Hi, we need a new toy for our own label: a battery robot about 250 mm tall, for ages three and up, with lights, sound, a bump-and-go drive and swinging arms. We'd have it made under contract, 200,000 a year. It roams the floor by itself at 0.15 m/s or more on fresh cells. When it meets a wall or chair leg it finds its own way out. It doesn't have to walk. The character is settled: blue, with a see-through red visor and chest lamp, a red ray cannon on the right arm and a red fist on the left. Eyes, chest and cannon light up.

Children will grab the arms while they swing, so an arm has to give way at 2 N or less at the hand, keep the new pose and go on swinging. Nothing may break or twist off inside. The robot has to survive a fall of 850 mm onto a hard floor, stand on a 10 degree slope, and stay under 550 g with its cells so a small child can carry it. The shelf box leaves 210 mm of width for the robot, arms included.

It runs on ordinary AA cells (up to 14.5 x 50.5 mm), at least two hours of play per set. It's sold in Europe, so EN 71-1 and EN IEC 62115 apply: no cells without a tool, no loose screws, and no harm from a reversed cell or a jammed motor. We can pay 6 euros ex works, packed, without cells. How you make it and who supplies it is up to you.

---

## What a child does to it

I budgeted 370 g, but with every screw and alkaline cells counted the pieces come nearer 470 g. I use the heavier figure, still to be weighed. A fall of 850 mm then brings 0.47 × 9.81 × 0.85 = 3.9 J. The other hard cases are a wall ahead, both arms held while the motor runs, and a tall body on a slope.

The price asks for one motor and no sensors. The mass limit asks for thin shells with ribs.

| Choice | Taken | Also weighed | Why it loses |
|---|---|---|---|
| Escape from a wall | One motor, wheels on a turntable | Two wheel motors with bump switches | A second motor, switches and a driver, against 6 euros |
| Arm drive | Worm on the same shaft, 160:1 | Cranks straight off the 16:1 shaft | 7,700 / 16 = 480 swings a minute |
| Place of the arm clutch | Inside the torso | Between torso and arm | 19 mm more per side: 187 + 38 = 225 mm, over 210 |
| Supply | Three AA, 4.5 V | Two AA, 3 V | Speed falls to about 0.20 × 2.5 / 4 = 0.13 m/s with these gears |

## A turntable that holds its heading, then lets go

A 130-size motor lies across the left leg. Pinions and gears of 8:32 and 10:40 drive an upright shaft. It passes through the turntable's hollow pivot and turns the wheel axle by 8:20, so 40:1 in all. Diode and fuses leave about 4 V, hence 7,700 rpm, 192 rpm at 20 mm wheels and 0.20 m/s.

Only one wheel is driven, 12.6 mm off the pivot. Its thrust and the shaft's reaction both try to turn the turntable. Two dry pads at 12.5 mm radius resist: about 2.9 N × 0.2 × 12.5 mm = 7 N mm, or some 9 N mm with tyre scrub. The heading therefore holds up to 9 / (12.6 + 10 × 8/20) = 0.54 N of thrust. Rolling takes about 0.1 N and the tyre grips to about 1.1 N, so the turntable turns only when the robot is held back.

The pads run across the gearbox's split line. Ramps of 6 degrees, 0.4 mm high, lead them over a step there. Climbing it needs about 0.79 N, still under the grip.

The rear wheels run free on separate pins, so neither skids in a turn.

## Arms that swing and can be posed

The worm turns two cranks, half a turn apart, at 48 rpm. Their 6 mm throw, 18 mm from the shoulder axis, swings slotted levers by asin(6/18) = 19.5 degrees each way.

Each lever drives its arm through 15 face teeth under a 7 N spring, in clicks of 24 degrees. An arm pulls about 15 to 20 N mm by its own weight. The clutch slips at about 65 N mm greased and 120 dry, which is 0.7 to 1.3 N at a hand 90 mm out.

The cannon's leads pass through the hollow right shoulder shaft. A lug on the shaft meets a rib in the torso after about 308 degrees, before the leads twist off. The left arm carries no leads, and a stop would only keep it from giving way, so the torso has no rib on that side and the arm turns right round.

**Motor load.** Turning at a wall takes 0.79 × 10 / (40 × 0.6) = 0.3 N mm at the motor, and the swinging arms about 0.1, against 0.8 rated. With both arms held, the cranks see 65 × (6/12 + 6/24) = 49 N mm. That asks 49 / (160 × 0.4) = 0.8 N mm on top, a short overload. The motor has its own resettable fuse, which holds 0.5 A and trips at 1 A.

## Materials for shells, light and gears

At 200,000 a year moulds pay for every plastic piece. Moulded bores also serve as bearings, which saves bushes.

| Pieces | Material | Process and what it asks |
|---|---|---|
| Helmet, torso, arms, skirt, caps, floor plate, door, drum, motor cap, lens ring, face plate, reflector | ABS | Injection moulding; 1.6 mm shell walls, draft, front and back halves |
| Visor, chest lens, cannon, fist | PC | Injection moulding in polished moulds; clear or translucent, and tough |
| Gearbox, pinions, main gear, axle crown, worm wheel, cranks, clutch rings, wheels | Acetal | Injection moulding; runs on steel without bushes |
| Cluster gear, worm, levers, shoulder shafts, wheel carrier | PA6 | Injection moulding; mostly runs against acetal |
| Tyres | TPE | Injection moulding; stretched over a ridge |
| Shafts, axles | C10C steel | Cut from 2 mm wire and knurled, the rear pins headed; nickel plated |
| Clutch and contact springs | Spring steel | Coiled |
| Contacts | DC01 steel | Stamped, nickel plated |
| Boards | FR4 | Etched, machine placed |

The ABS shells meet in a stepped seam with a 0.8 mm lip. Head, waist, cannon and fist have flanged necks that the next pair of shells traps, so those joints need no screws of their own.

One acetal pinion serves at the motor and at the foot of the main shaft. That saves a mould, but leaves acetal on acetal at the wheel axle. The mesh is greased.

## Low cells, and leads that are hard to mix up

The cells lie across the back, one above the other, with their axes 23 to 52 mm above the floor and nearly over the rear wheels. Ribs stand 0.7 mm ahead of each plus contact: a button reaches past them, the flat end of a reversed cell doesn't. The door has one captive screw and two tabs, whose ends show 2.8 mm below the skirt, 10 mm above the floor.

Tilted straight forward, the robot lands on the drum's front edge after about 6 degrees. Tilted toward a front corner, it lands on the tab under that foot after about 9 degrees.

A slide switch feeds a diode and a 1.1 A fuse. Board sockets of five pitches keep lamp and speaker plugs out of sockets that would harm them. Supply and cannon, swapped, could bypass diode and fuse, so they share no pitch: the supply has 2 mm and the cannon 1 mm. So small a plug carries 1 A, and all but the motor takes only 0.5 − 0.35 = 0.15 A. Motor, speaker, switch, lamps, screws, clips and the cluster gear's pin are bought.

## Closing it up, and opening it again

1. Lay shafts, gears and turntable into one gearbox half, close it, and add cranks and motor.
2. Pin the rear wheels to the floor plate and screw on the gearbox. Fit the wheel axle from below and close it with the drum.
3. Close the skirt round this chassis.
4. Plug both arms into the gearbox's yoke and screw the torso's back to the tower.
5. Set in the head, plug in the leads, and close the torso with four screws from behind.
6. Put in the cells and screw on the door.

For repair the torso's front comes off first. The chest lead has enough loop for it to stand 70 mm away.

## Check against the brief

| Target | Verdict |
|---|---|
| About 250 mm tall | Met: 250.6 mm to the top of the helmet; an arm clicked straight up reaches about 282 mm |
| 210 mm wide | Met: 187 mm over both arms |
| Under 550 g | About 470 g by estimate; to be weighed |
| AA cells up to 14.5 x 50.5 mm | Met: their axes lie 14.7 mm apart, and each has 26.85 + 24.25 = 51.1 mm between its plus contact and the ribs at its minus end |
| Eyes, chest and cannon light up; sound | Two, one and three lamps and a 28 mm speaker are in the model; brightness and loudness are to be tested |
| 0.15 m/s | Met by calculation: 0.20 m/s |
| Finds its way out | To be tested, above all on carpet, where drag over 0.54 N would turn it early |
| Arm gives at 2 N or less, keeps its pose | To be tested: (120 + 20) / 90 = 1.6 N by estimate, with dry teeth and the arm lifted level. At its stop lug the right arm doesn't give, which misses the target. May it keep its stop, if a pull test shows that both lug and rib hold? |
| Two hours | To be tested: 2.2 W / 4.5 V × 2 h = 1 Ah |
| 850 mm fall | To be tested. Weak spot: the door's tabs, which bowing may draw back 2.7 mm. With a reach of 3.2 mm behind the lip, only 0.5 mm would then keep the cells in. They reach 5.4 mm, so 5.4 − 2.7 = 2.7 mm stays, which covers the whole 2.6 mm lip; the fall test must show that this holds |
| 10 degree slope | To be tested, also with both arms forward |
| EN 71-1, EN IEC 62115 | To be tested; captive door screw, long door tabs, cell guards, fuses and a supply plug that fits no other socket are in place |
| 6 euros | Not costed; one motor, no sensors, moulded bearings and self-flashing cannon lamps serve it |

The model that follows can't be released before you have answered on the right arm's stop, as that shapes the torso's mould. Without the stop, the cannon's leads need a sliding contact in the shoulder. That has still to be worked out, and the model doesn't have it.

design.py (build123d, millimetres) builds the pieces and their assembly, and ends with product, the parts list, where each made piece names the folder of its shop programs. Its other words: bodies: what moves as one, the first standing still; joins: how the copies of a body hold; joints: a tree, each at 0 in the pose drawn; holds_by: the pair that keeps a setting, or hand, or load; stops: copies that meet at the end of a range; loops: pins that close a linkage; couples: gears, screws, belts and cables; followers: pushed along until they touch; rolls: how it runs on the floor; springs: their two ends; cables: drawn only; order: each copy with the way it comes from, and how far; show: about six seconds of the product at work; along: threaded on before the wire is fixed; yearly: how many are made in a year; spec: the ratings, loads, sizes and flows of such a product; turn: leaves its place by turning; drives: what moves each axis. Part 1 of 3:

FILE: design.py
"""Battery toy robot with lights, sound, a bump-and-go drive and swinging arms."""
import math
from functools import cache

from build123d import *


FRONT, BACK = -1, 1  # the shells part at y = 0
LEFT, RIGHT = 1, -1  # the robot's own hands
WALL = 1.6
RIB = 1.2
DRAFT = 0.8
FINE_DRAFT = 0.6
NECK_DRAFT = 3  # where the mould's halves shut on each other
BEVEL = 38  # flanks of raised panels
PLAY = 0.25  # on the diameter of moulded running fits
LIP, LIP_HEIGHT, LIP_PLAY = 0.75, 0.8, 0.1  # the stepped seam of the shells

# Heights of the skeleton
SOLE_Z = 13
WAIST_Z = 119.5
LENS_Z = 172
SHOULDER_Z = 178
NECK_Z = 200.3
EAR_Z = 224.3

# Helmet: rows of height, x0, x1, front depth, back depth, fullness
HELMET = [(198, -18, 18, 22.5, 19, 2.3), (204, -19.8, 19.8, 25, 21.5, 2.3), (209, -20.4, 20.4, 24.8, 23.5, 2.4), (220, -21, 21, 23.4, 25.5, 2.5),
          (232, -20.4, 20.4, 22.4, 25, 2.5), (238, -18.4, 18.4, 20.4, 22.5, 2.4), (243, -14.4, 14.4, 15.5, 17.5, 2.3), (247.5, -7.5, 7.5, 7, 8.5, 2.1)]
HEADBAND = [(19, 212), (22.6, 220, 10), (22.8, 239, 17), (14, 248.8, 16), (0, 250.8, 20)]
VISOR = [(0, 232.4), (12.5, 232.2, 8), (17.8, 230, 2), (17.6, 216, 14), (15.2, 208.6, 4), (7.8, 207.8, 0.8), (5, 211.8, 0.8), (0, 211.8)]

# Chest: rows of height, half width, end of the flank (x, depth), edge of the breast (x, depth), depth at the middle
CHEST = [(125, 35.3, 34.5, 17, 23, 30, 35.5), (134, 38.2, 37.3, 19, 25, 33, 38.5), (147, 42.2, 41.2, 21, 26.5, 35, 40), (161, 45, 44, 23, 27, 35.5, 40),
         (178, 45.3, 44.3, 24, 27, 34, 38.5), (196, 44.6, 43.6, 20, 27, 30.5, 34.5), (214, 42, 41, 15, 26, 24, 27)]
BACK_SHARE = 0.8  # depth of the back against the chest
# Its roof and hem: rows of depth, then the heights of neck seat, collar, collar foot, shoulder, shoulder end, and of the hem from outside in
YOKE = [(-1, 200.2, 210, 205.7, 203.6, 193.8, 137, 133.2, 130, 129.6), (11, 199.8, 208.4, 204.6, 202.3, 192.4, 138, 134.3, 131.5, 131.4),
        (24, 199, 200.8, 199.7, 197.7, 188.5, 140.5, 136.8, 135, 136.5), (33, 195.3, 195.8, 194.8, 192.6, 184, 143, 139.3, 137.5, 141.5),
        (44, 184, 184.4, 183.5, 181.5, 174, 146.5, 142.5, 140.3, 148.5)]
SOCKET_X = 49.3  # outer face of the shoulder socket
SOCKET_R = 19.5
LENS_Y = -42  # face of the cone round the lens
RING_R = 20.3

# Legs
THIGH = [(67.5, 22, 41, 18, 18, 2.6), (71.5, 17.2, 45, 23.5, 22.5, 2.7), (78, 17, 44.6, 24.5, 23.5, 2.8), (98, 18, 42.6, 24.5, 23.5, 2.8),
         (109, 19, 41, 23, 22, 2.7), (115, 20.5, 38.8, 19.5, 19, 2.5), (119, 24, 33.5, 11, 11, 2.2)]
SHIN = [(22, 12, 53, 26, 33, 2.7), (42, 13.5, 50, 24.5, 28, 2.7), (55, 14.3, 47.8, 24.5, 25, 2.7), (72, 14.8, 46, 25.5, 24.5, 2.7)]
PELVIS = [(97, -9, 9, 14, 14, 2.2), (102, -19, 19, 23, 20, 2.3), (109, -26, 26, 29, 23.5, 2.4), (115, -29, 29, 31, 24, 2.6), (122, -30, 30, 31, 24, 2.8)]
KNEE_Z = 71
ANKLE_Z = 33
FOOT_X = 33
FOOT_R = 22
TOE_Y = 26.5  # centre of the toe cap, ahead of the seam
WELT_Z = 18
HEEL_Y = 62
CALF = [(13, 62), (23, 52.5), (30, 47), (37, 44), (46, 42.5), (54, 40), (59, 35.5)]  # the shin's sweep into the heel: depth, height
WEB = [(5, 29.6, 16.5), (18, 29.5, 16.5), (26.5, 25.8, 16.5), (53.3, 27, 15), (63, 20, 16), (112, 18, 18.5)]  # height, depth, half width of the face
BARS = [(90.2, 6), (78.7, 6), (67.4, 6), (58, 5.2), (46.3, 6)]  # height, size
BAR_WIDTH = 24.6
BOX_Y = 57  # back of the battery box
BOX_TOP = 62.4

# Arms, measured from the shoulder axis
ARM_FACE_X = 49.7
CAP_X = 62.8
STEM_TOP = 23.4
CAP_NECK_R = 4
ARM_X = 73.5
FIST_X = 71.5
ELBOW_Z = -31
ELBOW_END = -38
WRIST_Z = -80.5
UPPER_ARM = [(-32, 63.8, 83.6, 10, 10, 2), (-22, 62.8, 82.8, 10, 10, 2), (-13, 60.4, 80.4, 10.3, 10.3, 2), (-3, 56, 75, 10.3, 10.3, 2)]
FOREARM = [(-83, 59.4, 84.6, 12, 12, 2.2), (-77, 56, 88.8, 15.6, 15.6, 2.3), (-69, 55.2, 90.4, 17, 17, 2.3), (-54, 56.4, 89.6, 16, 16, 2.3),
           (-43, 58.4, 88, 14.2, 14.2, 2.2), (-36, 61, 86, 12, 12, 2.2)]
ELBOW_R = {RIGHT: 14.8, LEFT: 13}
DISC_Z = -53
CANNON = [(0, -37.75), (12.3, -38.3, 1), (14.2, -43), (16.6, -44, 1.5), (18, -50, 20), (21, -73, 40), (18.8, -83, 3), (15.7, -83.3),
          (15.4, -92, 1), (12.8, -92.3), (11.4, -100.5, 7), (7.6, -101.8), (0, -102)]

FIST_END = -103.5

# Necks that one shell traps in the next: half width, half depth, the flange's reach beyond them
NECK = (8, 7, 2.5)
WAIST = (20, 14, 2.5)
CANNON_NECK = (5.5, 5, 1.8)
FIST_NECK = (6, 6, 2.3)
FIST_NOTCH = (6.2, 6.2)  # wider, as the fist parts across the arm's seam
CANNON_FLANGE = ELBOW_END + WALL + 0.4

# Screws: 2.6 mm tapping screws, all but the door's; places are (x, z), and "meet" is how far ahead of the seam boss and well meet
SCREW_D, PILOT_D, CLEAR_D, BOSS_D, HEAD_ROOM, WELL_D = 2.6, 2.1, 2.9, 5.5, 5.5, 8.4
LONG_SCREW, SHORT_SCREW = 8, 6
TORSO_SCREWS, TORSO_MEET = [(hand * x, z) for x, z in ((29.5, 192.5), (25, 143)) for hand in (LEFT, RIGHT)], 16
SKIRT_SCREWS, SKIRT_MEET = [(hand * x, z) for x, z in ((31, 103), (35.3, 57.5)) for hand in (LEFT, RIGHT)], 8
HELMET_SCREW, FACE_Y, FACE_POCKET = (0, 238), -9.6, 0.6
ARM_SCREWS = [(58, 12), (ARM_X, -26), (ARM_X, -68)]  # the right arm has the first two
CANNON_SCREW, CANNON_PEG = (0, -69), (0, -49)
TOWER_SCREW, TOWER_EAR_Y = (7.5, 128.5), 7  # fastens the torso's back to the gearbox

# Drive: 8:32 and 10:40 to the main shaft, then 8:20 to the wheels (40:1, 0.2 m/s) and 1:10 to the cranks (160:1); gears, journals and clutches are greased
MODULE, BACKLASH = 0.5, 0.08
PINION_TEETH, CROWN_TEETH, CLUSTER_TEETH, MAIN_TEETH, AXLE_TEETH = 8, 32, 10, 40, 20
PINION_SHIFT, CLUSTER_SHIFT = 0.5, 0.4
PINION_LENGTH = 5.5
CROWN_ROOT = 2.9  # from a pinion's axis to the floor of the crown's teeth
SHAFT_D, PRESS_D, RUN_D = 2, 1.98, 2.1  # gears and wheels are pressed to depth in a jig, each on a rolled knurl that is drawn plain
DRIVE_Y = -5
CLUSTER_Y = DRIVE_Y + MODULE * (CLUSTER_TEETH + MAIN_TEETH) / 2
WHEEL_R, RIM_R, TYRE_WIDTH = 10, 8, 4
TYRE_START, RIDGE_WIDTH, RIDGE_HEIGHT = 1.4, 1.2, 0.6  # from the hub's inner end; the ridge keeps the tyre on
WHEEL_X = 9.2  # inner end of a drive wheel's hub
DRUM_R, DRUM_Z, DRUM_TOP = 24, 2.3, 12.3
CARRIER_R, CARRIER_TOP = 20, 22.5
DRUM_SCREW_Y, DRUM_SEAT = 13.5, 7
PIVOT_D, PIVOT_PLAY = 7, 0.2
# The robot rests on two dry pads of the turntable, whose drag (9 N mm with the tyres' scrub) holds the heading up to 0.55 N of thrust:
# rolling takes 0.1 N, and the driven tyre grips to 1.1 N, so the turntable turns only when the robot is held back.
DRAG_R, TRACK_R = 12.5, 14
DRAG_PAD, RAMP_RISE, RAMP_ANGLE = 2.4, 0.4, 6  # ramps lead each pad over the seam between the gearbox's halves
CASE_Z, CASE_SHELF, CASE_TOP, CASE_X = 23.5, 29, 47.2, 12.9
SHAFT_Z, SHAFT_LENGTH = 14, 154.8
AXLE_LENGTH = 36
MAIN_GEAR_Z, CLUSTER_Z, MOTOR_Z = 31.2, 29.05, 39
MOTOR_D, MOTOR_FLATS, MOTOR_LENGTH, MOTOR_BOSS = 20.1, 15.1, 25, 6.15  # 130-size motor
MOTOR_POSTS, POST_END = (CLUSTER_Y - 12.5, CLUSTER_Y + 12.5), CASE_X + 8
CASE_SCREWS = [(-13.6, 51.6), (15, 51.6), (3.4, 100), (3.4, 143)]  # (y, z)
CASE_PEGS = [(8.5, 51.6), (3.4, 136.5)]
CASE_FEET = {LEFT: (24, DRIVE_Y - 7.5), RIGHT: (-24, DRIVE_Y + 7.5)}
FOOT_Z, FOOT_TOP = CASE_Z + 0.7, CASE_Z + 2.5

# Arm drive: a worm turns two cranks, whose pins swing slotted levers 19.5 degrees each way
WORM_MODULE, WORM_D, WORM_LENGTH, WORM_WHEEL_TEETH = 1, 8, 13, 10
THROW, CRANK_REACH, CRANK_PIN_D = 6, 18, 3
CRANK_Y = DRIVE_Y + (WORM_D + WORM_MODULE * WORM_WHEEL_TEETH) / 2
LEVER_LEAN = math.degrees(math.asin(CRANK_Y / CRANK_REACH))
CRANK_Z = SHOULDER_Z - CRANK_REACH * math.cos(math.radians(LEVER_LEAN))
CRANK_X, CRANK_AXLE_LENGTH, HEAD_X = 9.5, 31, 7.2
CRANK_FLAT, CRANK_BORE = 0.6, 1.94  # a flat on each end of the axle clocks its crank, and its shoulder stops it
JOURNAL_D, SPINDLE_D, WIRE_BORE, JOURNAL_BORE, SQUARE = 12, 8, 4, 7, 12.6
SPINDLE_END, SPINDLE_BOSS_X, SQUARE_SEAT_X, SQUARE_END = 5, 15.4, 65, 67.5  # the spindle's end runs in the gearbox, and the square lies in two seats of the arm
CLUTCH_R, CLUTCH_TEETH, CLUTCH_LIFT = 8.3, 15, 0.9
LEVER_X, LEVER_HUB = 16.75, 3.85
RING_X, RING_DISC, RING_WIDTH, RING_TRAVEL = LEVER_X + LEVER_HUB + CLUTCH_LIFT, 1.8, 7, 1.6
KEY_IN, KEY_OUT, KEY_WIDTH = 7.3, 9.3, 3  # the ring slides on two keys outside its teeth
FLANGE_X, BEARING_X = 35.7, 37.5
SPRING_WIRE, SPRING_D, SPRING_COILS, SPRING_FREE = 0.8, 11, 3, 18  # 7 N: with the keys' friction the clutch clicks over at 65 N mm (120 if dry); the arm weighs 15 N mm
SPRING_X = RING_X + RING_DISC
SPRING_FITTED = FLANGE_X - SPRING_X
LUG_X, LUG_WIDTH, LUG_REACH, STOP_WIDTH, STOP_Y = 34.3, 8, 14, 2.4, 11.5  # the stop keeps the cannon's leads from twisting off
STOP_ANGLE = math.degrees(math.atan2(STOP_WIDTH / 2, STOP_Y) + math.asin(LUG_WIDTH / 2 / math.hypot(STOP_Y, STOP_WIDTH / 2)))

# Floor plate and rear wheels
PLATE_Z = 14.9
PLATE_TOP = PLATE_Z + WALL
REAR_Y, REAR_X, REAR_HUB, BRACKET, BRACKET_PLAY = 45, 37.3, 8.5, 2.3, 0.3
BRACKETS = [REAR_X - BRACKET_PLAY - BRACKET, REAR_X + REAR_HUB + BRACKET_PLAY]  # inner face of the one on each side of a wheel
REAR_AXLE_LENGTH, AXLE_HEAD, GATE_NOTCH = 14, (3.6, 1), 0.6
SKID_Y, SKID_Z, LEDGE_X = -37, 5, 48.5
COMB_X, COMB_Z = 12, CRANK_Z + 7  # where the leads pass the cranks

# Battery bay for three IEC LR6 (AA) cells, 14.5 x 50.5 at most
CELL_LENGTH, CELL_PITCH, CELL_Y = 50.3, 14.7, 47.9
BAY_X, BAY_Z, BAY_FLOOR = 28.3, 15.3, 34
BAY_TOP = BAY_Z + 3 * CELL_PITCH + 0.8
CELL_HEIGHTS = [BAY_Z + 0.4 + CELL_PITCH * (k + 0.5) for k in range(3)]
DOOR_Y, DOOR_SCREW_Z, DOOR_TAB_X = BOX_Y - WALL, 65.5, 15
DOOR_TAB_REACH = 5.4  # the tabs still cover the bay's lip when the cells bow the door in a fall and draw them back 2.7
PLUS_HANDS = (LEFT, RIGHT, LEFT)  # where each cell's button points, from the bottom up
# Contact plates slide down grooves in two ribs at each pole; their sizes count from the cell's axis
STRIP, CONTACT_X, PLATE_WIDTH, PLATE_FOOT, PLATE_HEAD, BARB = 0.3, 28.05, 8.1, -4.9, 6.4, 0.25
PIP_D, PIP_HEIGHT, TAIL_WIDTH, TAIL_Y = 2, 0.9, 3, BAY_FLOOR - 5
POLE_GAP, POLE_RIB, POLE_TOP, GROOVE, GROOVE_WIDTH = 6.4, 2.2, CELL_Y + 3, STRIP + 0.02, 8.4
PLUS_X = CONTACT_X - STRIP - PIP_HEIGHT
GUARD = 0.7  # the ribs stand so far ahead of a plus pole: the button (1 mm at least) reaches it, the flat end of a reversed cell doesn't
CELL_FLOAT = 0.8  # at a minus pole they stop the cell after so much, before its spring is solid
COIL_WIRE, COIL_D, COIL_TURNS, COIL_FREE = 0.5, 4.9, 3, 6.6  # 5.7 N on a cell, and 3 N on the shortest
COIL_FITTED = CONTACT_X - STRIP + PLUS_X - CELL_LENGTH

# Electrics
SWITCH_Z, SWITCH_Y, SWITCH_HOLES, SWITCH_TRAVEL = 84, 13.3, 19, 3
SPEAKER_Z, SPEAKER_D, SPEAKER_Y = 150, 28, 33.5
BOARD_Z, BOARD_Y, BOARD_SIZE, BOARD_HOLES, BOARD_THICK = 182, 20, (46, 24), [(-19, -7.5), (19, -7.5)], 1.2
REFLECTOR_Y, REFLECTOR_X, LENS_SEAT = -25, 26.5, -37.4
EYE_X, EYE_Z = 9.5, 222
EYES = [(hand * EYE_X, EYE_Z) for hand in (LEFT, RIGHT)]
XH, PH, ZH, SH, PICOBLADE = 2.5, 2, 1.5, 1, 1.25  # pin pitch of JST XH, PH, ZH and SH and of Molex PicoBlade sockets
SOCKET_PITCH = {"cannon": SH, "supply": PH, "eyes": ZH, "chest": ZH, "motor": XH, "speaker": PICOBLADE}  # supply and cannon, swapped, could bypass diode and fuse
SOCKETS = {name: 7 * k - 17.5 for k, name in enumerate(SOCKET_PITCH)}  # x of each socket
SOCKET_ROW = 7.5
CANNON_PADS = (6, -48)
CANNON_LAMPS = [(-5, -58), (5, -58), (0, -79)]

CRANK_ANGLE = 22


def lever_angle(hand):
    """How far forward of plumb that lever points."""
    a = math.radians(CRANK_ANGLE + 180 * (hand == LEFT))
    return math.degrees(math.atan2(THROW * math.sin(a), CRANK_REACH - THROW * math.cos(a))) - LEVER_LEAN


ARM_ANGLE = {hand: lever_angle(hand) + 360 / CLUTCH_TEETH * (clicks + 0.5) for hand, clicks in ((RIGHT, 0), (LEFT, 3))}


# ---------------------------------------------------------------- Shaping helpers
# A frame turns (u, v, h) into a point: u and v lie in a sketch, h runs square to it.
def flat(u, v, h):
    return Vector(u, v, h)


def facing(side):
    """Sketch in x and z; h runs from the seam toward the front or the back."""
    return lambda u, v, h: Vector(u, side * h, v)


def sideways(hand):
    """Sketch in y and z; h runs from the centre plane to the left or the right."""
    return lambda u, v, h: Vector(hand * h, u, v)


def upright(side):
    """Sketch in x and the depth from the seam; h is the height."""
    return lambda u, v, h: Vector(u, side * v, h)


def outline(points, h=0, at=flat):
    """A closed wire through corners (u, v) or (u, v, radius)."""
    corners = []
    for before, here, after in zip(points[-1:] + points[:-1], points, points[1:] + points[:1]):
        a, b, c = (at(p[0], p[1], h) for p in (before, here, after))
        if len(here) < 3 or not here[2]:
            corners.append((b, None, b))
            continue
        back, on = (a - b).normalized(), (c - b).normalized()
        half = math.radians(back.get_angle(on)) / 2
        run = min(here[2] / math.tan(half), 0.48 * (a - b).length, 0.48 * (c - b).length)
        crest = b + (back + on).normalized() * (run * (1 - math.sin(half)) / math.cos(half))
        corners.append((b + back * run, crest, b + on * run))
    edges = []
    for (start, crest, end), following in zip(corners, corners[1:] + corners[:1]):
        if crest is not None:
            edges.append(Edge.make_three_point_arc(start, crest, end))
        edges.append(Edge.make_line(end, following[0]))
    return Wire(edges)


def inward(points):
    """The inward normal of each side of an outline."""
    sides = list(zip(points, points[1:] + points[:1]))
    way = math.copysign(1, sum(a[0] * b[1] - b[0] * a[1] for a, b in sides))
    return [Vector(a[1] - b[1], b[0] - a[0]).normalized() * way for a, b in sides]


def inset(points, by):
    """The outline with its sides moved in, all by one amount or each by its own."""
    by = by if isinstance(by, list) else [by] * len(points)
    normals, moved = inward(points), []
    for k, p in enumerate(points):
        m, n, d, e = normals[k - 1], normals[k], by[k - 1], by[k]
        turn = m.X * n.Y - m.Y * n.X
        step = Vector(d * n.Y - e * m.Y, e * m.X - d * n.X) / turn if abs(turn) > 0.3 else (m + n).normalized() * (d + e) / 2
        convex = Vector(points[k - 1][0] - p[0], points[k - 1][1] - p[1]).dot(n) > 0
        radius = max(p[2] - (d + e) / 2 * (1 if convex else -1), 0.3) if len(p) > 2 and p[2] else 0
        moved.append((p[0] + step.X, p[1] + step.Y, radius))
    return moved


def both(points):
    """A whole outline from its half at positive u."""
    return points + [(-p[0], *p[1:]) for p in points[::-1] if p[0]]


def oblong(u0, u1, v0, v1, radius=0):
    return [(u0, v0, radius), (u1, v0, radius), (u1, v1, radius), (u0, v1, radius)]


def eased(rows, count):
    """Rows of numbers at even steps, on curves that pass through the given rows and never overshoot."""
    steps = [math.hypot(b[0] - a[0], max(abs(v - u) for u, v in zip(a[1:], b[1:]))) for a, b in zip(rows, rows[1:])]
    rates = [[(v - u) / h for u, v in zip(a, b)] for a, b, h in zip(rows, rows[1:], steps)]
    slopes = [rates[0], *([2 * p * q / (p + q) if p * q > 0 else 0 for p, q in zip(a, b)] for a, b in zip(rates, rates[1:])), rates[-1]]
    out = []
    for i in range(count):
        s, k = i * sum(steps) / (count - 1), 0
        while k < len(steps) - 1 and s > steps[k]:
            s, k = s - steps[k], k + 1
        t, h = s / steps[k], steps[k]
        out.append([(1 + 2 * t) * (1 - t) ** 2 * a + t * (1 - t) ** 2 * h * p + t * t * (3 - 2 * t) * b + t * t * (t - 1) * h * q
                    for a, b, p, q in zip(rows[k], rows[k + 1], slopes[k], slopes[k + 1])])
    return out


def stack(rows, at, wall=0, shut=(False, True), smooth=False):
    """A loft through rows (h, outline). With wall: the room inside it, closed at the ends that are shut."""
    rows = [(h, [(*p, 0)[:3] for p in points]) for h, points in rows]
    if wall:
        lean = [[Vector(q[0] + s[0] - p[0] - r[0], q[1] + s[1] - p[1] - r[1]).dot(n) / 2 / (h1 - h0)
                 for p, q, r, s, n in zip(a, b, a[1:] + a[:1], b[1:] + b[:1], inward(a))] for (h0, a), (h1, b) in zip(rows, rows[1:])]
        rows = [(h, inset(points, [wall * (math.hypot(1, p) + math.hypot(1, q)) / 2 for p, q in zip(lean[max(k - 1, 0)], lean[min(k, len(lean) - 1)])]))
                for k, (h, points) in enumerate(rows)]
        for end, near, closed in ((0, 1, shut[0]), (-1, -2, shut[1])):
            (h0, a), (h1, b) = rows[end], rows[near]
            t = wall / abs(h1 - h0) * closed
            rows[end] = (h0 + t * (h1 - h0), [tuple(u + t * (v - u) for u, v in zip(p, q)) for p, q in zip(a, b)])
    if smooth:
        numbers = eased([[h, *(v for p in points for v in p)] for h, points in rows], 12)
        rows = [(r[0], [tuple(r[k:k + 3]) for k in range(1, len(r), 3)]) for r in numbers]
    return Solid.make_loft([outline(points, h, at) for h, points in rows], ruled=not smooth)


def pad(points, h0, h1, at, draft=DRAFT, true_at=None):
    """A drafted extrusion that narrows from h0 to h1, and has the outline's size at true_at (h0, if left out)."""
    slope, true_at = math.tan(math.radians(draft)) * math.copysign(1, h1 - h0), h0 if true_at is None else true_at
    if not draft:
        return Solid.extrude(Face(outline(points, h0, at)), at(0, 0, h1) - at(0, 0, h0))
    return Solid.make_loft([outline(inset(points, slope * (h - true_at)), h, at) for h in (h0, h1)], ruled=True)


def peg(u, v, d, h0, h1, at, draft=FINE_DRAFT):
    """A round pin or hole of diameter d at h1, drafted wider toward h0."""
    start, end = at(u, v, h0), at(u, v, h1)
    plane, flare = Plane(start, z_dir=end - start), abs(h1 - h0) * math.tan(math.radians(draft))
    return Solid.make_cone(d / 2 + flare, d / 2, abs(h1 - h0), plane) if draft else Solid.make_cylinder(d / 2, abs(h1 - h0), plane)


def turned(profile, origin=(0, 0, 0), axis=(0, 0, 1), seam=(1, 0, 0), wall=0):
    """A revolve of corners (r, h) or (r, h, radius). With wall: the room inside a profile that starts and ends on the axis."""
    if wall:
        profile = inset(profile, [wall] * (len(profile) - 1) + [0])
        profile = [(0, profile[0][1]), *profile[1:-1], (0, profile[-1][1])]
    face = Face(outline(profile, 0, lambda r, h, _: Vector(origin) + Vector(seam) * r + Vector(axis) * h))
    return Solid.revolve(face, 360, Axis(origin, axis))


def column(rows, side, wall=0, count=14):
    """A flowing half body through rows (z, x0, x1, front depth, back depth, fullness), or the room inside it."""
    rows = eased([(*r[:3], r[3 if side == FRONT else 4] + 1, r[5]) for r in rows], count)
    wires = []
    for k, (z, x0, x1, depth, power) in enumerate(rows):
        a, b = rows[max(k - 1, 0)], rows[min(k + 1, count - 1)]
        steep = [math.hypot(1, (b[i] - a[i]) / (b[0] - a[0])) for i in (1, 2, 3)]
        x0, x1, depth = x0 + wall * steep[0], x1 - wall * steep[1], depth - wall * steep[2]
        half, lean, points = (x1 - x0) / 2, 0.02 * depth, []
        for step in range(13):
            c, s = math.cos(step * math.pi / 12), abs(math.sin(step * math.pi / 12))
            r = (abs(c) ** power + s ** power) ** (-1 / power)
            points.append(Vector(x0 + half + (half - lean * r * s) * r * c, side * (depth * r * s - 1), z))
        wires.append(Wire([Edge.make_spline(points, parameters=list(range(13))), Edge.make_line(points[-1], points[0])]))
    return Solid.make_loft(wires)


def halved(bodies, side, past=0):
    """The bodies as one, cut off at the seam or a little past it."""
    keep = pad(oblong(-300, 300, -300, 300), -past, 200, facing(side), 0)
    first, *rest = [solid for body in bodies for solid in (body & keep).solids()]
    for body in rest:
        first = first.fuse(body)
    return first


def paired(*bodies):
    """Each body and its mirror image on the other hand."""
    return [copy for body in bodies for copy in (body, body.mirror(Plane.YZ))]


def relief(skin, shapes, side, height):
    """Raised panels: the skin, moved outward by height, inside outlines or solids."""
    moved = skin.moved(Location((0, side * height, 0)))
    return [solid for shape in shapes for solid in (moved & (pad(shape, 2, 60, facing(side), 0) if isinstance(shape, list) else shape)).solids()]


def sunk(skin, shapes, side, depth):
    """Recesses: what lies inside the solids and outside the skin, moved inward by depth."""
    moved = skin.moved(Location((0, -side * depth, 0)))
    return [solid for shape in shapes for solid in shape.cut(moved).solids()]


def bevelled(skin, points, h0, h1, bevel=BEVEL):
    """An outline on the front of a skin, with flanks that lean in from h0 to h1; h counts from the skin's mean plane there."""
    (u0, u1), (v0, v1) = ((min(p[k] for p in points), max(p[k] for p in points)) for k in (0, 1))
    uc, vc = (u0 + u1) / 2, (v0 + v1) / 2
    left, right, low, high = (max(-hit.Y for hit, _ in skin.find_intersection_points(Axis((u, 0, v), (0, -1, 0)))) for u, v in ((u0, vc), (u1, vc), (uc, v0), (uc, v1)))
    plane = lambda u, v: (left + right + low + high) / 4 + (right - left) * (u - uc) / (u1 - u0) + (high - low) * (v - vc) / (v1 - v0)
    return pad(points, h0, h1, lambda u, v, h: Vector(u, -plane(u, v) - h, v), bevel, 0)


def bead(skin, points, width, height):
    """A raised band of that width inside an outline."""
    return bevelled(skin, points, -0.8, height).cut(bevelled(skin, inset(points, width), height + 0.2, -1))


def oval(u, v, width, height):
    return oblong(u - width / 2, u + width / 2, v - height / 2, v + height / 2, min(width, height) / 2)


# ---------------------------------------------------------------- Skins: the outer body of each shell, or with wall the room in it
def between(z0, z1, side, wall=0):
    """All that lies between two heights, with draft on both faces."""
    return pad(oblong(-200, 200, z0 + wall, z1 - wall), -3, 80, facing(side), DRAFT, 0)


def button(x, z, rim, face, x0, x1, side, wall=0):
    """A round cap with a raised middle that stands sideways on the seam; x0 lies inside the body and x1 is its tip."""
    tall = abs(x1 - x0)
    profile = [(0, 0), (rim + 0.5, 0), (rim, tall - 2.6, 0.8), (face + 0.3, tall - 1.1), (face, tall - 0.1, 0.4), (0, tall)]
    if wall:
        profile = [(0, 0.5), (rim - wall + 0.4, 0.7), (rim - wall, tall - 2.7 - wall), (0, tall - 1 - wall)]
    return turned(profile, (x + x0, 0, z), (math.copysign(1, x1 - x0), 0, 0), (0, -side, 0))


@cache
def helmet_dome(side, wall=0):
    return column(HELMET, side, wall, 16)


def helmet_skin(side, wall=0):
    at, band = facing(side), both(HEADBAND)
    bodies = [helmet_dome(side, wall) & between(NECK_Z, 260, side, wall),
              stack([(-1, band), (4.5, inset(band, 0.3)), (7.5, inset(band, 2.6))], at, wall)]
    ear = [(0, 15), (8.5, 15), (7.2, 22.6, 1), (4.4, 24.2), (3.6, 24.4), (3.9, 27.7, 0.6), (0, 27.9)]
    ear_room = [(0, 16), (6, 16.2), (5.5, 21.3), (2.2, 22.8), (2.1, 26), (0, 26.2)]
    bodies += paired(turned(ear_room if wall else ear, (0, 0, EAR_Z), (1, 0, 0), (0, -side, 0)))
    if side == FRONT:
        chin = [(19, both([(7.4, 200.8, 1), (7.8, 206, 1), (4.6, 211.3, 1)])), (28.2, both([(4.8, 201.2, 1), (5.4, 206, 1), (3.8, 210.6, 1)]))]
        bodies.append(stack(chin, at, wall))
    return halved(bodies, side, wall / 4)


@cache
def chest_barrel(side, wall=0):
    k = 1 if side == FRONT else BACK_SHARE
    rows = [(z, both([(w + 0.1, -4), (xa, k * ya, 12), (xb, k * yb, 14), (0, k * d, 90)])) for z, w, xa, ya, xb, yb, d in CHEST]
    return stack(rows, upright(side), wall, (False, False), smooth=True)


@cache
def midriff(side, wall=0):
    """The belt, and the narrower belly above it."""
    front, corner = (34.5, 25) if side == FRONT else (25, 21)
    belt = both([(33.3, -4), (32.4, corner, 3), (15, front - 1, 10), (0, front, 60)])
    rows = [(WAIST_Z - 3, belt), (130.3 - wall, belt), (132 - wall / 3, inset(belt, 1.4)), (152, inset(belt, 1.2))]
    return stack(rows, upright(side), wall, (False, False))


def shoulder_socket(side, wall=0):
    profile = [(0, 36), (SOCKET_R + 0.3, 36), (SOCKET_R, SOCKET_X - 1.6, 0.6), (17.5, SOCKET_X - 1.5), (17.2, SOCKET_X - 0.6), (0, SOCKET_X + 0.2)]
    if wall:
        profile = [(0, 37), (SOCKET_R - wall + 0.2, 37), (SOCKET_R - wall, SOCKET_X - 3.3), (15, SOCKET_X - wall - 0.55), (0, SOCKET_X - wall + 0.2)]
    return turned(profile, (0, 0, SHOULDER_Z), (1, 0, 0), (0, -side, 0))


def torso_skin(side, wall=0):
    at, k = facing(side), 1 if side == FRONT else BACK_SHARE
    yoke = [(h * k if h > 0 else h, both([(19, seat), (22, collar), (25.5, collar - 0.1), (29.5, foot), (36, top), (50, end), (50, a), (38, b), (19.5, c), (11, d if side == FRONT else c - 0.3)]))
            for h, seat, collar, foot, top, end, a, b, c, d in YOKE]
    bodies = [chest_barrel(side, wall) & stack(yoke, at, wall, (False, False), smooth=True),
              midriff(side, wall) & between(WAIST_Z, 170, side, wall), *paired(shoulder_socket(side, wall))]
    if side == FRONT:
        bodies.append(turned([(0, 22), (26.3, 22), (26, 32.5, 3), (RING_R + 1.2, -LENS_Y), (0, -LENS_Y)], (0, 0, LENS_Z), (0, -1, 0), (0, 0, -1), wall))
    else:
        bodies.append(turned([(0, 15), (17.6, 15), (17.2, SPEAKER_Y, 1.5), (0, SPEAKER_Y)], (0, 0, SPEAKER_Z), (0, 1, 0), (0, 0, 1), wall))
    return halved(bodies, side, wall / 4)


@cache
def skirt_web(side, wall=0):
    """The panel between the legs; in front it steps out into an apron and a kick plate."""
    if side == BACK:
        return stack([(-1, oblong(-27, 27, 5, 114.5)), (21, oblong(-26.5, 26.5, 5.5, 114))], facing(side), wall)
    rows = [(z, both([(29, -4), (27, depth - 9), (face, depth)])) for z, depth, face in WEB]
    return stack(rows, upright(side), wall, (False, False))


@cache
def foot_dome(side, wall=0):
    r = FOOT_R
    if side == BACK:
        profile = [(0, -3), (r + 0.5, -3), (r + 0.1, 9, 5), (14, 16), (0, 16)]
    else:
        profile = [(0, -3), (r + 0.5, -3), (r, TOE_Y - 2), (r - 0.7, TOE_Y - 1.4), (r - 1, TOE_Y + 12, 19), (12, TOE_Y + r - 0.8, 19), (0, TOE_Y + r - 0.7)]
    return turned(profile, (FOOT_X, 0, WELT_Z), (0, side, 0), (0, 0, -1), wall)


@cache
def thigh(side, wall=0):
    return column(THIGH, side, wall)


def sole(side, drop=0):
    """All that lies above the skirt's lower edge, which sinks a little from the seam for draft."""
    return pad(oblong(-200, 200, SOLE_Z + 0.3 - drop, 200), -3, 80, facing(side), -FINE_DRAFT, 0)


def welt_plan(side):
    r, reach = FOOT_R + 1, TOE_Y + FOOT_R + 0.6 if side == FRONT else 14
    rounding = r - 1.5 if side == FRONT else 2
    return [(FOOT_X - r - 0.4, -4), (FOOT_X + r + 0.4, -4), (FOOT_X + r - 0.02 * reach + 0.3, reach, rounding), (FOOT_X - r + 0.02 * reach - 0.3, reach, rounding)]


@cache
def toe_band(wall=0):
    tip = TOE_Y + FOOT_R + 3
    band = [(15, 5), (tip + 0.3, 5), (tip, 32, 24), (TOE_Y + 13, 42.6, 24), (15, 44.6)]
    rows = [(FOOT_X - 4.2, inset(band, 5)), (FOOT_X - 3, band), (FOOT_X + 3, band), (FOOT_X + 4.2, inset(band, 5))]
    if wall:
        rows = [(FOOT_X - 2.4, inset(band, 7)), (FOOT_X - 1.4, inset(band, wall)), (FOOT_X + 1.4, inset(band, wall)), (FOOT_X + 2.4, inset(band, 7))]
    return stack(rows, lambda u, v, h: Vector(h, -u, v))


def calf(wall=0):
    rows = [(h, [(24, 24), (50.6 - 0.02 * h, 24), (47 + 0.03 * h - 0.14 * (top - 40), top, 10), (24, top)]) for h, top in CALF]
    return stack(rows, facing(BACK), wall, smooth=True)


def skirt_skin(side, wall=0):
    at, plan = facing(side), welt_plan(side)
    heel = [(28.6, 5), (53.6, 5), (53.4, 38, 2), (46, 42, 3), (28.6, 42)]
    heel_end = [(29.5, 6), (52.6, 6), (52.4, 34, 2), (45.5, 37, 3), (29.5, 37)]
    knee = [(z, [(18.8, -4), (43.6, -4), (43, 21, 11), (19.4, 21, 11)]) for z in (60, 76)]
    shin_top = pad([(0, 0), (70, 0), (70, 65.5), (0, 67.5)], -3, 50, at, 4, 0).moved(Location((0, 0, -wall)))
    leg = [thigh(side, wall) & between(60, THIGH[-1][0] - 0.1, side, wall), stack(knee, upright(side), wall, (False, False)), column(SHIN, side, wall, 8) & shin_top, foot_dome(side, wall),
           stack([(5, plan), (WELT_Z - 0.8 - wall / 2, plan), (WELT_Z + 1.2 - wall / 2, inset(plan, 2.4))], upright(side), wall, (False, False)),
           button(0, KNEE_Z, 8.5, 3.5, 38, 51, side, wall), button(0, ANKLE_Z, 10.5, 4.5, 44, 59, side, wall)]
    middle = [skirt_web(side, wall), column(PELVIS, side, wall, 10) & between(90, WAIST_Z - 0.1, side, wall)]
    if side == FRONT:
        leg += [toe_band(wall), stack([(-1, heel), (5, inset(heel, 0.2))], at, wall)]
        middle.append(stack([(15, oblong(-9.8, 9.8, 100.5, 118)), (29.5, oblong(-9.5, 9.5, 102.5, 117)), (34.5, oblong(-9.2, 9.2, 105, 112))], at, wall))
    else:
        leg += [stack([(-1, heel), (HEEL_Y, heel_end)], at, wall), calf(wall), stack([(50, oblong(37, 50.5, 21, 33, 2)), (HEEL_Y + 5, oblong(37.5, 50, 21.5, 32.5, 2))], at, wall)]
        middle += [stack([(10, oblong(-31, 31, 4, BOX_TOP + 0.6, 2)), (BOX_Y, oblong(-30.3, 30.3, 4.7, BOX_TOP, 2))], at, wall),
                   stack([(12, oblong(-7.3, 7.3, 55, 72, 3)), (BOX_Y, oblong(-6.7, 6.7, 55.6, 71.3, 3))], at, wall)]  # houses the door's nut
        if wall:
            middle.append(pad(oblong(-40, 40, 6, 30), -1, BAY_FLOOR - wall + 0.3, at))
    return halved(middle + paired(*leg), side, wall / 4) & sole(side, wall)


def upper_arm_bodies(arm, side, wall=0):
    """Shoulder, cap stem, upper arm and elbow of either arm, as it would stand on the left."""
    seam, r = (0, -side, 0), ELBOW_R[arm]
    shoulder = [(0, ARM_FACE_X - 0.15), (20, ARM_FACE_X + 0.75, 1.8), (20.8, 58.5, 14), (15.6, 65.2), (15.8, 71, 9), (9.5, 78.2, 9), (0, 78.8)]
    stem = [(0, 8), (7.4, 8), (7, STEM_TOP - 0.1), (0, STEM_TOP)]
    elbow = [(0, ELBOW_Z + 12), (8, ELBOW_Z + 11.6), (r, ELBOW_Z + 4, 7), (r - 0.4, ELBOW_Z - 3.5, 7), (r - 2.6, ELBOW_END + 0.4), (0, ELBOW_END)]
    bodies = [turned(shoulder, axis=(1, 0, 0), seam=seam, wall=wall), turned(stem, (CAP_X, 0, 0), seam=seam, wall=wall),
              column(UPPER_ARM, side, wall, 8), turned(elbow, (ARM_X, 0, 0), seam=seam, wall=wall)]
    if not wall:
        bodies.append(pad([(CAP_X - 10.5, STEM_TOP - 0.4), (CAP_X + 11.5, STEM_TOP - 0.4), (CAP_X + 5.5, 14.5), (CAP_X - 7.5, 14.5)], -1, 1.1, facing(side), 0))
        bodies.append(turned([(0, 3), (3.9, 3), (3.5, 11.4, 0.6), (2.6, 11.6), (2.4, 12.4), (0, 12.5)], (CAP_X - 1, 0, 19.2), (0, side, 0), (0, 0, -1)))
        bodies += [button(ARM_X, ELBOW_Z, 4.6, 2.8, 9 * hand, (r + 1.6) * hand, side) for hand in (LEFT, RIGHT)]
        bodies.append(pad(oblong(CAP_X - 5.4, CAP_X + 3.4, 12, STEM_TOP - 0.25), 3, 8.6, facing(side), 2))  # strap behind the stem's stud
        bodies.append(turned([(0, -18), (3.9, -18), (3.6, -21.7, 0.8), (0, -21.9)], (55.6, 0, 0), seam=seam))  # stud under the shoulder
    else:
        bodies.append(peg(CAP_X - 1, 19.2, 4, 3, 10.4, facing(side), 1))
    return bodies


@cache
def forearm(side, wall=0):
    return column(FOREARM, side, wall, 12)


def left_arm_skin(side, wall=0):
    bodies = upper_arm_bodies(LEFT, side, wall) + [forearm(side, wall) & between(WRIST_Z, ELBOW_END - 0.8, side, wall)]
    bodies.append(peg(ARM_X, 0, 19.6 - 2 * wall, ELBOW_END - 5, ELBOW_END + 3.5, flat, 0).rotate(Axis((ARM_X, 0, 0), (0, 0, 1)), -90 * side))
    bodies += [button(ARM_X - 0.5, DISC_Z, 6.2, 3.4, 10 * hand, 19.6 * hand, side, wall) for hand in (LEFT, RIGHT)]
    return halved(bodies, side, wall / 4)


def cannon_skin(side, wall=0):
    bodies = [turned(CANNON, seam=(0, -side, 0), wall=wall)]
    bodies += [button(0, DISC_Z, 6.5, 3.6, 11 * hand, 21 * hand, side, wall) for hand in (LEFT, RIGHT)]
    return halved(bodies, side, wall / 4)


def fist_skin(hand, wall=0):
    """The back of the hand (outward) or the curled fingers (inward); the four fingers lie side by side."""
    top, end = WRIST_Z - 5.5, FIST_END
    knuckles = [(11.1, top - 3.5, 3), (11.4, end + 6, 3), (10.2, end + 1, 2), (6, end + 0.4, 1.2), (5.4, end + 1.3), (4.8, end + 0.1, 1.2), (0.6, end, 1.2), (0, end + 1)]
    rim = both([(7.4, top), (11.1, top - 3.5, 3), (11.3, end + 6, 3), (10, end + 0.9, 2)] if wall else [(7.4, top), *knuckles])
    middle = (top + end) / 2
    drawn_in = lambda wide, high: [(p[0] * wide, middle + (p[1] - middle) * high, *p[2:]) for p in rim]
    rows = [(-1, rim), (4.8, drawn_in(0.98, 0.96)), (7.9, drawn_in(0.92, 0.8)), (9.8, drawn_in(0.82, 0.58))]
    cuff = [(0, WRIST_Z + 0.05), (11.6, WRIST_Z - 0.5), (11.4, WRIST_Z - 2.7, 1), (8.6, WRIST_Z - 3), (8.2, top - 4), (0, top - 4.3)]
    if wall:
        cuff = [(0, WRIST_Z - 1.8), (7, WRIST_Z - 2), (6.6, top - 4), (0, top - 4.3)]
    keep = pad(oblong(-50, 50, -150, 0), -wall / 4, 50, sideways(hand), 0)
    return (stack(rows, sideways(hand), wall) & keep).fuse(turned(cuff, seam=(-hand, 0, 0)) & keep)


# ---------------------------------------------------------------- Features that the shells share
def pilot(u, v, mouth, floor, at):
    """The drafted hole in which a screw cuts its thread."""
    return peg(u, v, PILOT_D + 0.08 - 2 * abs(floor - mouth) * math.tan(math.radians(FINE_DRAFT)), mouth - math.copysign(0.5, floor - mouth), floor, at)


def bosses(places, meet, side=FRONT):
    """Screw bosses, cored down to the wall that they stand on."""
    return [peg(x, z, BOSS_D, 50, meet, facing(side)).cut(pilot(x, z, meet, 51, facing(side))) for x, z in places]


def wells(places):
    """Tubes from the back wall to the seam, in which the screw heads sink."""
    return [peg(x, z, WELL_D + 0.2, 50, -1, facing(BACK)) for x, z in places]


def well_tips(places, meet, socket=1.2):
    """The tubes' ends beyond the seam; each has a socket that pilots its boss."""
    return [peg(x, z, WELL_D - 0.3, 0.5, -meet - socket, facing(BACK)) for x, z in places]


def well_holes(places, meet):
    profile = [(0, -meet - 2), (BOSS_D / 2 + 0.25, -meet - 2), (BOSS_D / 2 + 0.08, -meet), (CLEAR_D / 2, -meet), (CLEAR_D / 2, WALL - meet),
               (HEAD_ROOM / 2 - 0.1, WALL - meet), (HEAD_ROOM / 2 + 0.5, 57 - meet), (0, 57 - meet)]
    return [turned(profile, (x, 0, z), (0, 1, 0), (0, 0, 1)) for x, z in places]


def neck(size, root, under, at, u=0, slope=DRAFT, lead_in=0):
    """A square neck that runs from root to a flange, whose bearing face is at under."""
    (w, d, reach), way = size, math.copysign(1, under - root)
    flange = pad(oblong(u - w - reach, u + w + reach, *sorted((under, under + way * (WALL + 0.2)))), 0, d + reach, at, slope)
    if lead_in:
        flange = flange.cut(pad(oblong(-60, 60, under - lead_in, under + lead_in + 0.5), d + reach + 0.5, d + reach - 1.2, at, 25))
    return [pad(oblong(u - w, u + w, *sorted((root, under + way))), 0, d, at, NECK_DRAFT), flange]


def neck_hole(size, z0, z1, at, grow, u=0):
    """The way through a neck (grow = -WALL), or the notch that takes it."""
    return pad(oblong(u - size[0] - grow, u + size[0] + grow, z0, z1), -1, size[1] + grow, at, NECK_DRAFT, 0)


def square(side, x0, x1, grow=0):
    """Half of the square end of a shoulder shaft, or the notch that takes it; its flanks stand square to the arm's seam."""
    half = SQUARE / 2 + grow
    return pad(oblong(x0, x1, -half, half), -1 if grow else 0, half, facing(side), NECK_DRAFT, 0)


def grown(rim, by):
    """The face inside a wire that has been moved outward, without the slivers that its blunt corners leave."""
    runs = [edge for edge in rim.offset_2d(by).edges() if edge.length > 0.08]
    return Face(Wire([Edge.make_line(a @ 0, b @ 0) if a.geom_type == GeomType.LINE else Edge.make_spline([*(a @ (k / 8) for k in range(8)), b @ 0])
                      for a, b in zip(runs, runs[1:] + runs[:1])]))


def seam_step(room, side, gaps):
    """The lip that runs round the room's edge on a back shell, or the rebate that widens a front shell's room for it; both leave out the gaps (x0, x1, z0, z1)."""
    at, play = facing(FRONT), LIP_PLAY * (side == FRONT)
    rim = (room & Face(outline(oblong(-300, 300, -300, 300), 0, at))).faces().sort_by(SortBy.AREA)[-1].outer_wire()
    step = grown(rim, LIP + play) if side == FRONT else grown(rim, LIP) - grown(rim, 0.05)
    for gap in gaps:
        step -= Face(outline(inset(oblong(*gap), 3 * play), 0, at))
    return [Solid.extrude(face.moved(Location((0, 0.2, 0))), (0, -0.2 - LIP_HEIGHT - play, 0)) for face in step.faces()]


def either_hand(x0, x1, z0, z1):
    return [(x0, x1, z0, z1), (-x1, -x0, z0, z1)]


HELMET_GAPS = [(-30, 30, 190, NECK_Z + 3.5), *either_hand(15, 30, EAR_Z - 7.5, EAR_Z + 7.5)]
TORSO_GAPS = [(-13, 13, NECK_Z - 8, NECK_Z + 8), (-26, 26, WAIST_Z - 5, WAIST_Z + 5), *either_hand(40, 55, SHOULDER_Z - 11, SHOULDER_Z + 11)]
SKIRT_GAPS = [(-70, 70, 0, PLATE_TOP + 3), (-70, 70, 108, 130)]
ARM_GAPS = [(45, 56, -11, 11), (56, 72, 17.5, 30)]


# ---------------------------------------------------------------- Head
def visor_outline(shift):
    return both([(p[0] + shift * (p[0] > 14), *p[1:]) for p in VISOR[1:-1]])


def visor_window():
    return stack([(9, inset(visor_outline(-3), 0.1)), (17.5, visor_outline(0.5)), (33, inset(visor_outline(0.5), -0.3))], facing(FRONT))


def make_helmet_front():
    at, dome, inside = facing(FRONT), helmet_dome(FRONT), helmet_skin(FRONT, WALL)
    with BuildPart() as room:
        add([inside, *seam_step(inside, FRONT, HELMET_GAPS)])
        add(bosses([HELMET_SCREW], -FACE_Y - FACE_POCKET), mode=Mode.SUBTRACT)
        add(neck_hole(NECK, NECK_Z - 6, NECK_Z + 3, at, -WALL))
    with BuildPart() as helmet:
        add(helmet_skin(FRONT))
        add(neck(NECK, NECK_Z + 1, NECK_Z - 1.95, at, slope=2))
        add(relief(dome, [bevelled(dome, both([(5.4, 231.4), (6.8, 240.5, 1.5), (5.6, 243.6, 1.5)]), -3, 4, 28)], FRONT, 1.6))  # brow crest
        add(sunk(dome, [bevelled(dome, both([(3.2, 233.6, 0.8), (4, 240.2, 1)]), 4, -1, 12)], FRONT, -0.9), mode=Mode.SUBTRACT)  # its sunk shield
        add(relief(dome, [both([(14.4, 206.4, 5), (18.4, 211, 6), (18.9, 222)])], FRONT, 0.7))  # lip under the visor
        cheek = [(11, 233), (16.8, 232), (15.6, 237), (10.6, 240.6)]
        add(paired(*relief(dome, [cheek], FRONT, 0.8)))
        add(pad(oblong(-2.8, 2.8, 201.6, 210.2, 1.2), 27.9, 29.2, at, 28, 28.2))  # chin plate
        add([peg(0, z, 1.6, 30, 28.6, at, BEVEL) for z in (204, 207.8)], mode=Mode.SUBTRACT)
        add(room.part, mode=Mode.SUBTRACT)
        add(visor_window(), mode=Mode.SUBTRACT)
    return helmet.part


def make_helmet_back():
    at, meet, inside = facing(BACK), -FACE_Y - WALL, helmet_skin(BACK, WALL)
    with BuildPart() as room:
        add(inside)
        add([*wells([HELMET_SCREW]), pad(oblong(-0.7, 0.7, 206.8, 213.2), 40, -1, at, FINE_DRAFT, 0)], mode=Mode.SUBTRACT)
        add(neck_hole(NECK, NECK_Z - 6, NECK_Z + 3, at, -WALL))
    with BuildPart() as helmet:
        add(helmet_skin(BACK))
        add(neck(NECK, NECK_Z + 1, NECK_Z - 1.95, at, slope=2))
        add(room.part, mode=Mode.SUBTRACT)
        add(well_tips([HELMET_SCREW], meet, 0))
        add(pad(oblong(-0.6, 0.6, 207, 213), 0.5, -meet, at, FINE_DRAFT))  # backs the face plate
        add(well_holes([HELMET_SCREW], meet), mode=Mode.SUBTRACT)
        add(seam_step(inside, BACK, HELMET_GAPS))
    return helmet.part


def make_visor():
    at = facing(FRONT)
    with BuildPart() as visor:
        add(helmet_dome(FRONT, WALL + 0.1) & pad(oblong(-25, 25, 206, 234.3), -FACE_Y, 40, at))  # flange behind the window
        add(helmet_dome(FRONT, 0.5) & pad(inset(visor_outline(-1.5), 0.25), 11, 40, at, FINE_DRAFT))
        add(helmet_dome(FRONT, 2.9), mode=Mode.SUBTRACT)
    return visor.part


def make_face_plate():
    """The face behind the visor: it holds the eye lamps, and the visor in its window."""
    at = facing(FRONT)
    with BuildPart() as face:
        with BuildSketch(Plane.XZ.offset(-FACE_Y - WALL)):
            add(Face(outline(both([(14, 205, 2), (17.6, 212, 4), (17.6, 228, 4), (12.5, 236, 3), (4, 242, 2)]))))
        extrude(amount=WALL)
        add([peg(x, z, 5.8, -FACE_Y - 0.5, 12, at, 3) for x, z in EYES])
        add([pad(oblong(x - 0.7, x + 0.7, 209, top), -FACE_Y - 0.5, 12.2, at, 1) for x, top in ((-4.5, 230), (0, 222), (4.5, 230))])
        add([peg(x, z, 3.06, 5, 15, at, 0) for x, z in EYES], mode=Mode.SUBTRACT)  # seats a 3 mm lamp
        add([peg(*HELMET_SCREW, CLEAR_D, 5, 15, at, 0), peg(*HELMET_SCREW, BOSS_D + 0.3, 15, -FACE_Y - FACE_POCKET, at, 0)], mode=Mode.SUBTRACT)
    return face.part

# ---------------------------------------------------------------- Torso
def torso_ribs(side):
    """The inner bearing of each shoulder shaft, with a lead-in for its flange; two webs box it in with the socket"""
    at, plan = facing(side), oblong(BEARING_X, BEARING_X + 1.5, SHOULDER_Z - 10.5, SHOULDER_Z + 10.5)
    tip = inset(plan, [0, 0, 0, 0.6])
    rib = stack([(-1, tip), (0, tip), (1.2, plan), (45, inset(plan, -44 * math.tan(math.radians(FINE_DRAFT))))], at)
    webs = [pad(oblong(BEARING_X + 1, 55, z - RIB / 2, z + RIB / 2), 45, 1.5, at, FINE_DRAFT, 1.5) for z in (SHOULDER_Z - 8.8, SHOULDER_Z + 8.8)]
    return paired(rib.fuse(*webs))


def journal_seat(side, grow=0):
    """The half bore of the left shoulder shaft, with a lead-in at the seam."""
    r = (JOURNAL_D + PLAY) / 2 + grow
    lead_in = pad(oblong(35.5, 53, SHOULDER_Z - r - 0.4, SHOULDER_Z + r + 0.4), -0.5, 1.6, facing(side), 25, 0)
    return turned([(0, 36.5), (r, 36.5), (r, 52), (0, 52)], (0, 0, SHOULDER_Z), (1, 0, 0), (0, -side, 0)).fuse(lead_in)


def torso_openings(side):
    at = facing(side)
    return [neck_hole(NECK, NECK_Z - 5, NECK_Z + 3, at, 0.15), neck_hole(WAIST, WAIST_Z - 3, WAIST_Z + 4, at, 0.15), *paired(journal_seat(side))]


def socket_lugs(side):
    lugs = [oblong(43, SOCKET_X - 2.1, SHOULDER_Z + z - 0.8, SHOULDER_Z + z + 0.8) for z in (14, -3.5)]
    return paired(*relief(shoulder_socket(side), lugs, side, 1))


def make_torso_front():
    at, lamp_screws = facing(FRONT), [(hand * REFLECTOR_X, LENS_Z) for hand in (LEFT, RIGHT)]
    breast = [(12, 192.4), (27.6, 192.4, 2), (29.6, 150.5, 3), (23.5, 148, 3), (12, 162)]
    flash = [(18.4, 125.3), (21, 121.4), (29.5, 121.4), (29.5, 129.2), (21, 129.2)]
    belt, belly, inside = midriff(FRONT), both([(13, 132.6), (8.6, 138.4)]), torso_skin(FRONT, WALL)
    with BuildPart() as room:
        add([inside, *seam_step(inside, FRONT, TORSO_GAPS)])
        add(peg(0, LENS_Z, 2 * RING_R + 7, 50, -LENS_SEAT, at, 0), mode=Mode.SUBTRACT)  # seat of the lens ring
        add([*torso_ribs(FRONT), *bosses(TORSO_SCREWS, TORSO_MEET), *bosses(lamp_screws, -REFLECTOR_Y)], mode=Mode.SUBTRACT)
    with BuildPart() as torso:
        add(torso_skin(FRONT))
        add(paired(*relief(chest_barrel(FRONT), [bevelled(chest_barrel(FRONT), breast, -4, 3.5)], FRONT, 1.2)))
        add(relief(belt, [bevelled(belt, oval(0, 125, 32.5, 6.6), -1.2, 2), *paired(bevelled(belt, flash, -1.2, 2))], FRONT, 0.8))
        add(sunk(belt, [bevelled(belt, belly, 1.5, -1.5)], FRONT, 0.6), mode=Mode.SUBTRACT)
        add(socket_lugs(FRONT))
        add(room.part, mode=Mode.SUBTRACT)
        add([*torso_openings(FRONT), peg(0, LENS_Z, 2 * RING_R + 0.1, 33, 46, at)], mode=Mode.SUBTRACT)
    return torso.part


def make_torso_back():
    """Right shoulder's stop, speaker seat, board posts and wells"""
    at, board_screws, inside = facing(BACK), [(x, BOARD_Z + z) for x, z in BOARD_HOLES], torso_skin(BACK, WALL)
    stop = pad(oblong(LUG_X - 1.5, BEARING_X + 0.6, SHOULDER_Z - STOP_WIDTH / 2, SHOULDER_Z + STOP_WIDTH / 2), 45, STOP_Y, at, FINE_DRAFT, STOP_Y)
    brace = pad(oblong(LUG_X - 2.3, LUG_X - 0.9, SHOULDER_Z - 7, SHOULDER_Z + 7), 45, STOP_Y, at, FINE_DRAFT, STOP_Y)
    with BuildPart() as fork:  # steadies the gearbox tower; a comb on each side grips the leads
        add(pad(oblong(-COMB_X - 3.2, COMB_X + 3.2, COMB_Z - 0.75, COMB_Z + 0.75), 45, 8, at, FINE_DRAFT, 8))
        add(pad(oblong(-HEAD_X - 0.15, HEAD_X + 0.15, 160, 175), 5, CRANK_Y + 8.6, at, DRAFT, CRANK_Y + 8.6), mode=Mode.SUBTRACT)
        add(pad(oblong(-HEAD_X - 1.2, HEAD_X + 1.2, 160, 175), 7.5, 10.5, at, 30, 8), mode=Mode.SUBTRACT)  # lead-in
        add(paired(pad(oblong(HEAD_X + 3, 20, 160, 175), 5, 10.5, at)), mode=Mode.SUBTRACT)
        add(paired(pad(oblong(COMB_X - 0.58, COMB_X + 0.58, 160, 175), 5, 18.3, at, FINE_DRAFT, 15)), mode=Mode.SUBTRACT)
    with BuildPart() as room:
        add(inside)
        add([*torso_ribs(BACK), *wells(TORSO_SCREWS), *bosses(board_screws, BOARD_Y, BACK), *bosses([TOWER_SCREW], TOWER_EAR_Y, BACK), fork.part], mode=Mode.SUBTRACT)
        add(on_hand(RIGHT, stop.fuse(brace)), mode=Mode.SUBTRACT)  # the left arm carries no leads and turns right round
        seat = [(SPEAKER_D / 2 - 1.2, SPEAKER_Y), (SPEAKER_D / 2 - 1.2, SPEAKER_Y - 2.4), (SPEAKER_D / 2 + 0.1, SPEAKER_Y - 2.4),
                (SPEAKER_D / 2 + 0.3, SPEAKER_Y - 3.8), (16.2, SPEAKER_Y - 3.8), (16.4, SPEAKER_Y)]
        add(turned(seat, (0, 0, SPEAKER_Z), (0, 1, 0), (0, 0, -1)), mode=Mode.SUBTRACT)
    with BuildPart() as torso:
        add(torso_skin(BACK))
        add(socket_lugs(BACK))
        add(room.part, mode=Mode.SUBTRACT)
        add(well_tips(TORSO_SCREWS, TORSO_MEET))
        add([*torso_openings(BACK), *well_holes(TORSO_SCREWS, TORSO_MEET)], mode=Mode.SUBTRACT)
        add(seam_step(inside, BACK, TORSO_GAPS))
        with BuildSketch(Plane.XZ.offset(-SPEAKER_Y - 1)):
            for row in range(-2, 3):
                with Locations((0, SPEAKER_Z + 3.8 * row)):
                    SlotOverall(20 - 2 * row ** 2, 1.6)
        extrude(amount=3, mode=Mode.SUBTRACT)
    return torso.part


def revolved(profile):
    """The corners (r, z) as a sketch to revolve about z."""
    return Face(outline(profile, 0, lambda r, z, _: Vector(r, 0, z)))


def make_lens_ring():
    """The bezel that centres the lens; z = 0 is its seat in the chest."""
    tall = LENS_SEAT - LENS_Y + 1.2
    with BuildPart() as ring:
        revolve(revolved([(18.9, -1.2), (21.6, -1.2), (21.6, 0), (RING_R, 0), (RING_R - 0.1, tall, 0.6), (18.8, tall, 0.6)]), Axis.Z)
    return ring.part


def make_chest_lens():
    """A stepped dome with a honeycomb of diffusing studs inside; z = 0 is the front of its flange."""
    outside = [(21.5, -1.2), (21.5, 0), (18.7, 0), (18.5, 5.6, 1), (14, 7), (13.4, 8.1), (11.2, 8.5), (6, 10.2, 20), (0, 10.3)]
    pitch, crown, fall = 2.4, 8.9, 0.15
    studs = [(pitch * (i + j / 2), pitch * j * math.sqrt(3) / 2) for i in range(-5, 6) for j in range(-5, 6)]
    with BuildPart() as lens:
        revolve(revolved([*outside, (0, crown), (1.2, crown), (11.6, crown - fall * 10.4), (12.4, 6.6), (13, 5.7), (17.1, 4.4), (17.3, -1.2)]), Axis.Z)
        for x, y in studs:
            if (r := math.hypot(x, y)) < 10:
                with Locations((x, y, crown - fall * max(r - 1.2, 0) - 0.45)):
                    Cone(0.35, 1.1, 0.75, align=(Align.CENTER, Align.CENTER, Align.MIN))
        add(pad(oblong(-1.3, 1.3, 19.6, 22), -2, 1, flat, 0), mode=Mode.SUBTRACT)  # takes the reflector's key
    return lens.part


def make_reflector():
    """Clamps lens and ring from behind and holds the chest lamp; z = 0 lies on the screw bosses"""
    tall = REFLECTOR_Y - LENS_SEAT - 2.4
    with BuildPart() as reflector:
        with BuildSketch(Plane.XY.offset(-WALL)):
            Circle(21.5)
            SlotCenterToCenter(2 * REFLECTOR_X, 7)
            with Locations((REFLECTOR_X, 0), (-REFLECTOR_X, 0)):
                Circle(CLEAR_D / 2, mode=Mode.SUBTRACT)
        extrude(amount=WALL)
        revolve(revolved([(19.7, 0), (21.3, 0), (21.15, tall), (19.9, tall)]), Axis.Z)
        add(pad(oblong(-1.2, 1.2, 19.95, 21.05), tall - 0.5, tall + 1, flat))  # keys the lens
        Cone(4, 3.8, 2, align=(Align.CENTER, Align.CENTER, Align.MIN))
        Cylinder(2.53, 10, mode=Mode.SUBTRACT)  # seats a 5 mm lamp
    return reflector.part


# ---------------------------------------------------------------- Skirt
def shelves(x0, x1, start, at):
    """Two ledges that take the floor plate's edge between them"""
    return [pad(oblong(x0, x1, z0, z1), 70, start, at, FINE_DRAFT, start + 3) for z0, z1 in ((8, PLATE_Z - 0.25), (PLATE_TOP + 0.02, PLATE_TOP + RIB + 0.1))]


def leg_panels(side):
    """The raised oval on the outside of each thigh."""
    panel = thigh(side).moved(Location((0.8, 0, 0))) & pad(oval(0, 97, 24, 31), 36, 60, sideways(LEFT), 0)
    return paired(halved([panel], side))
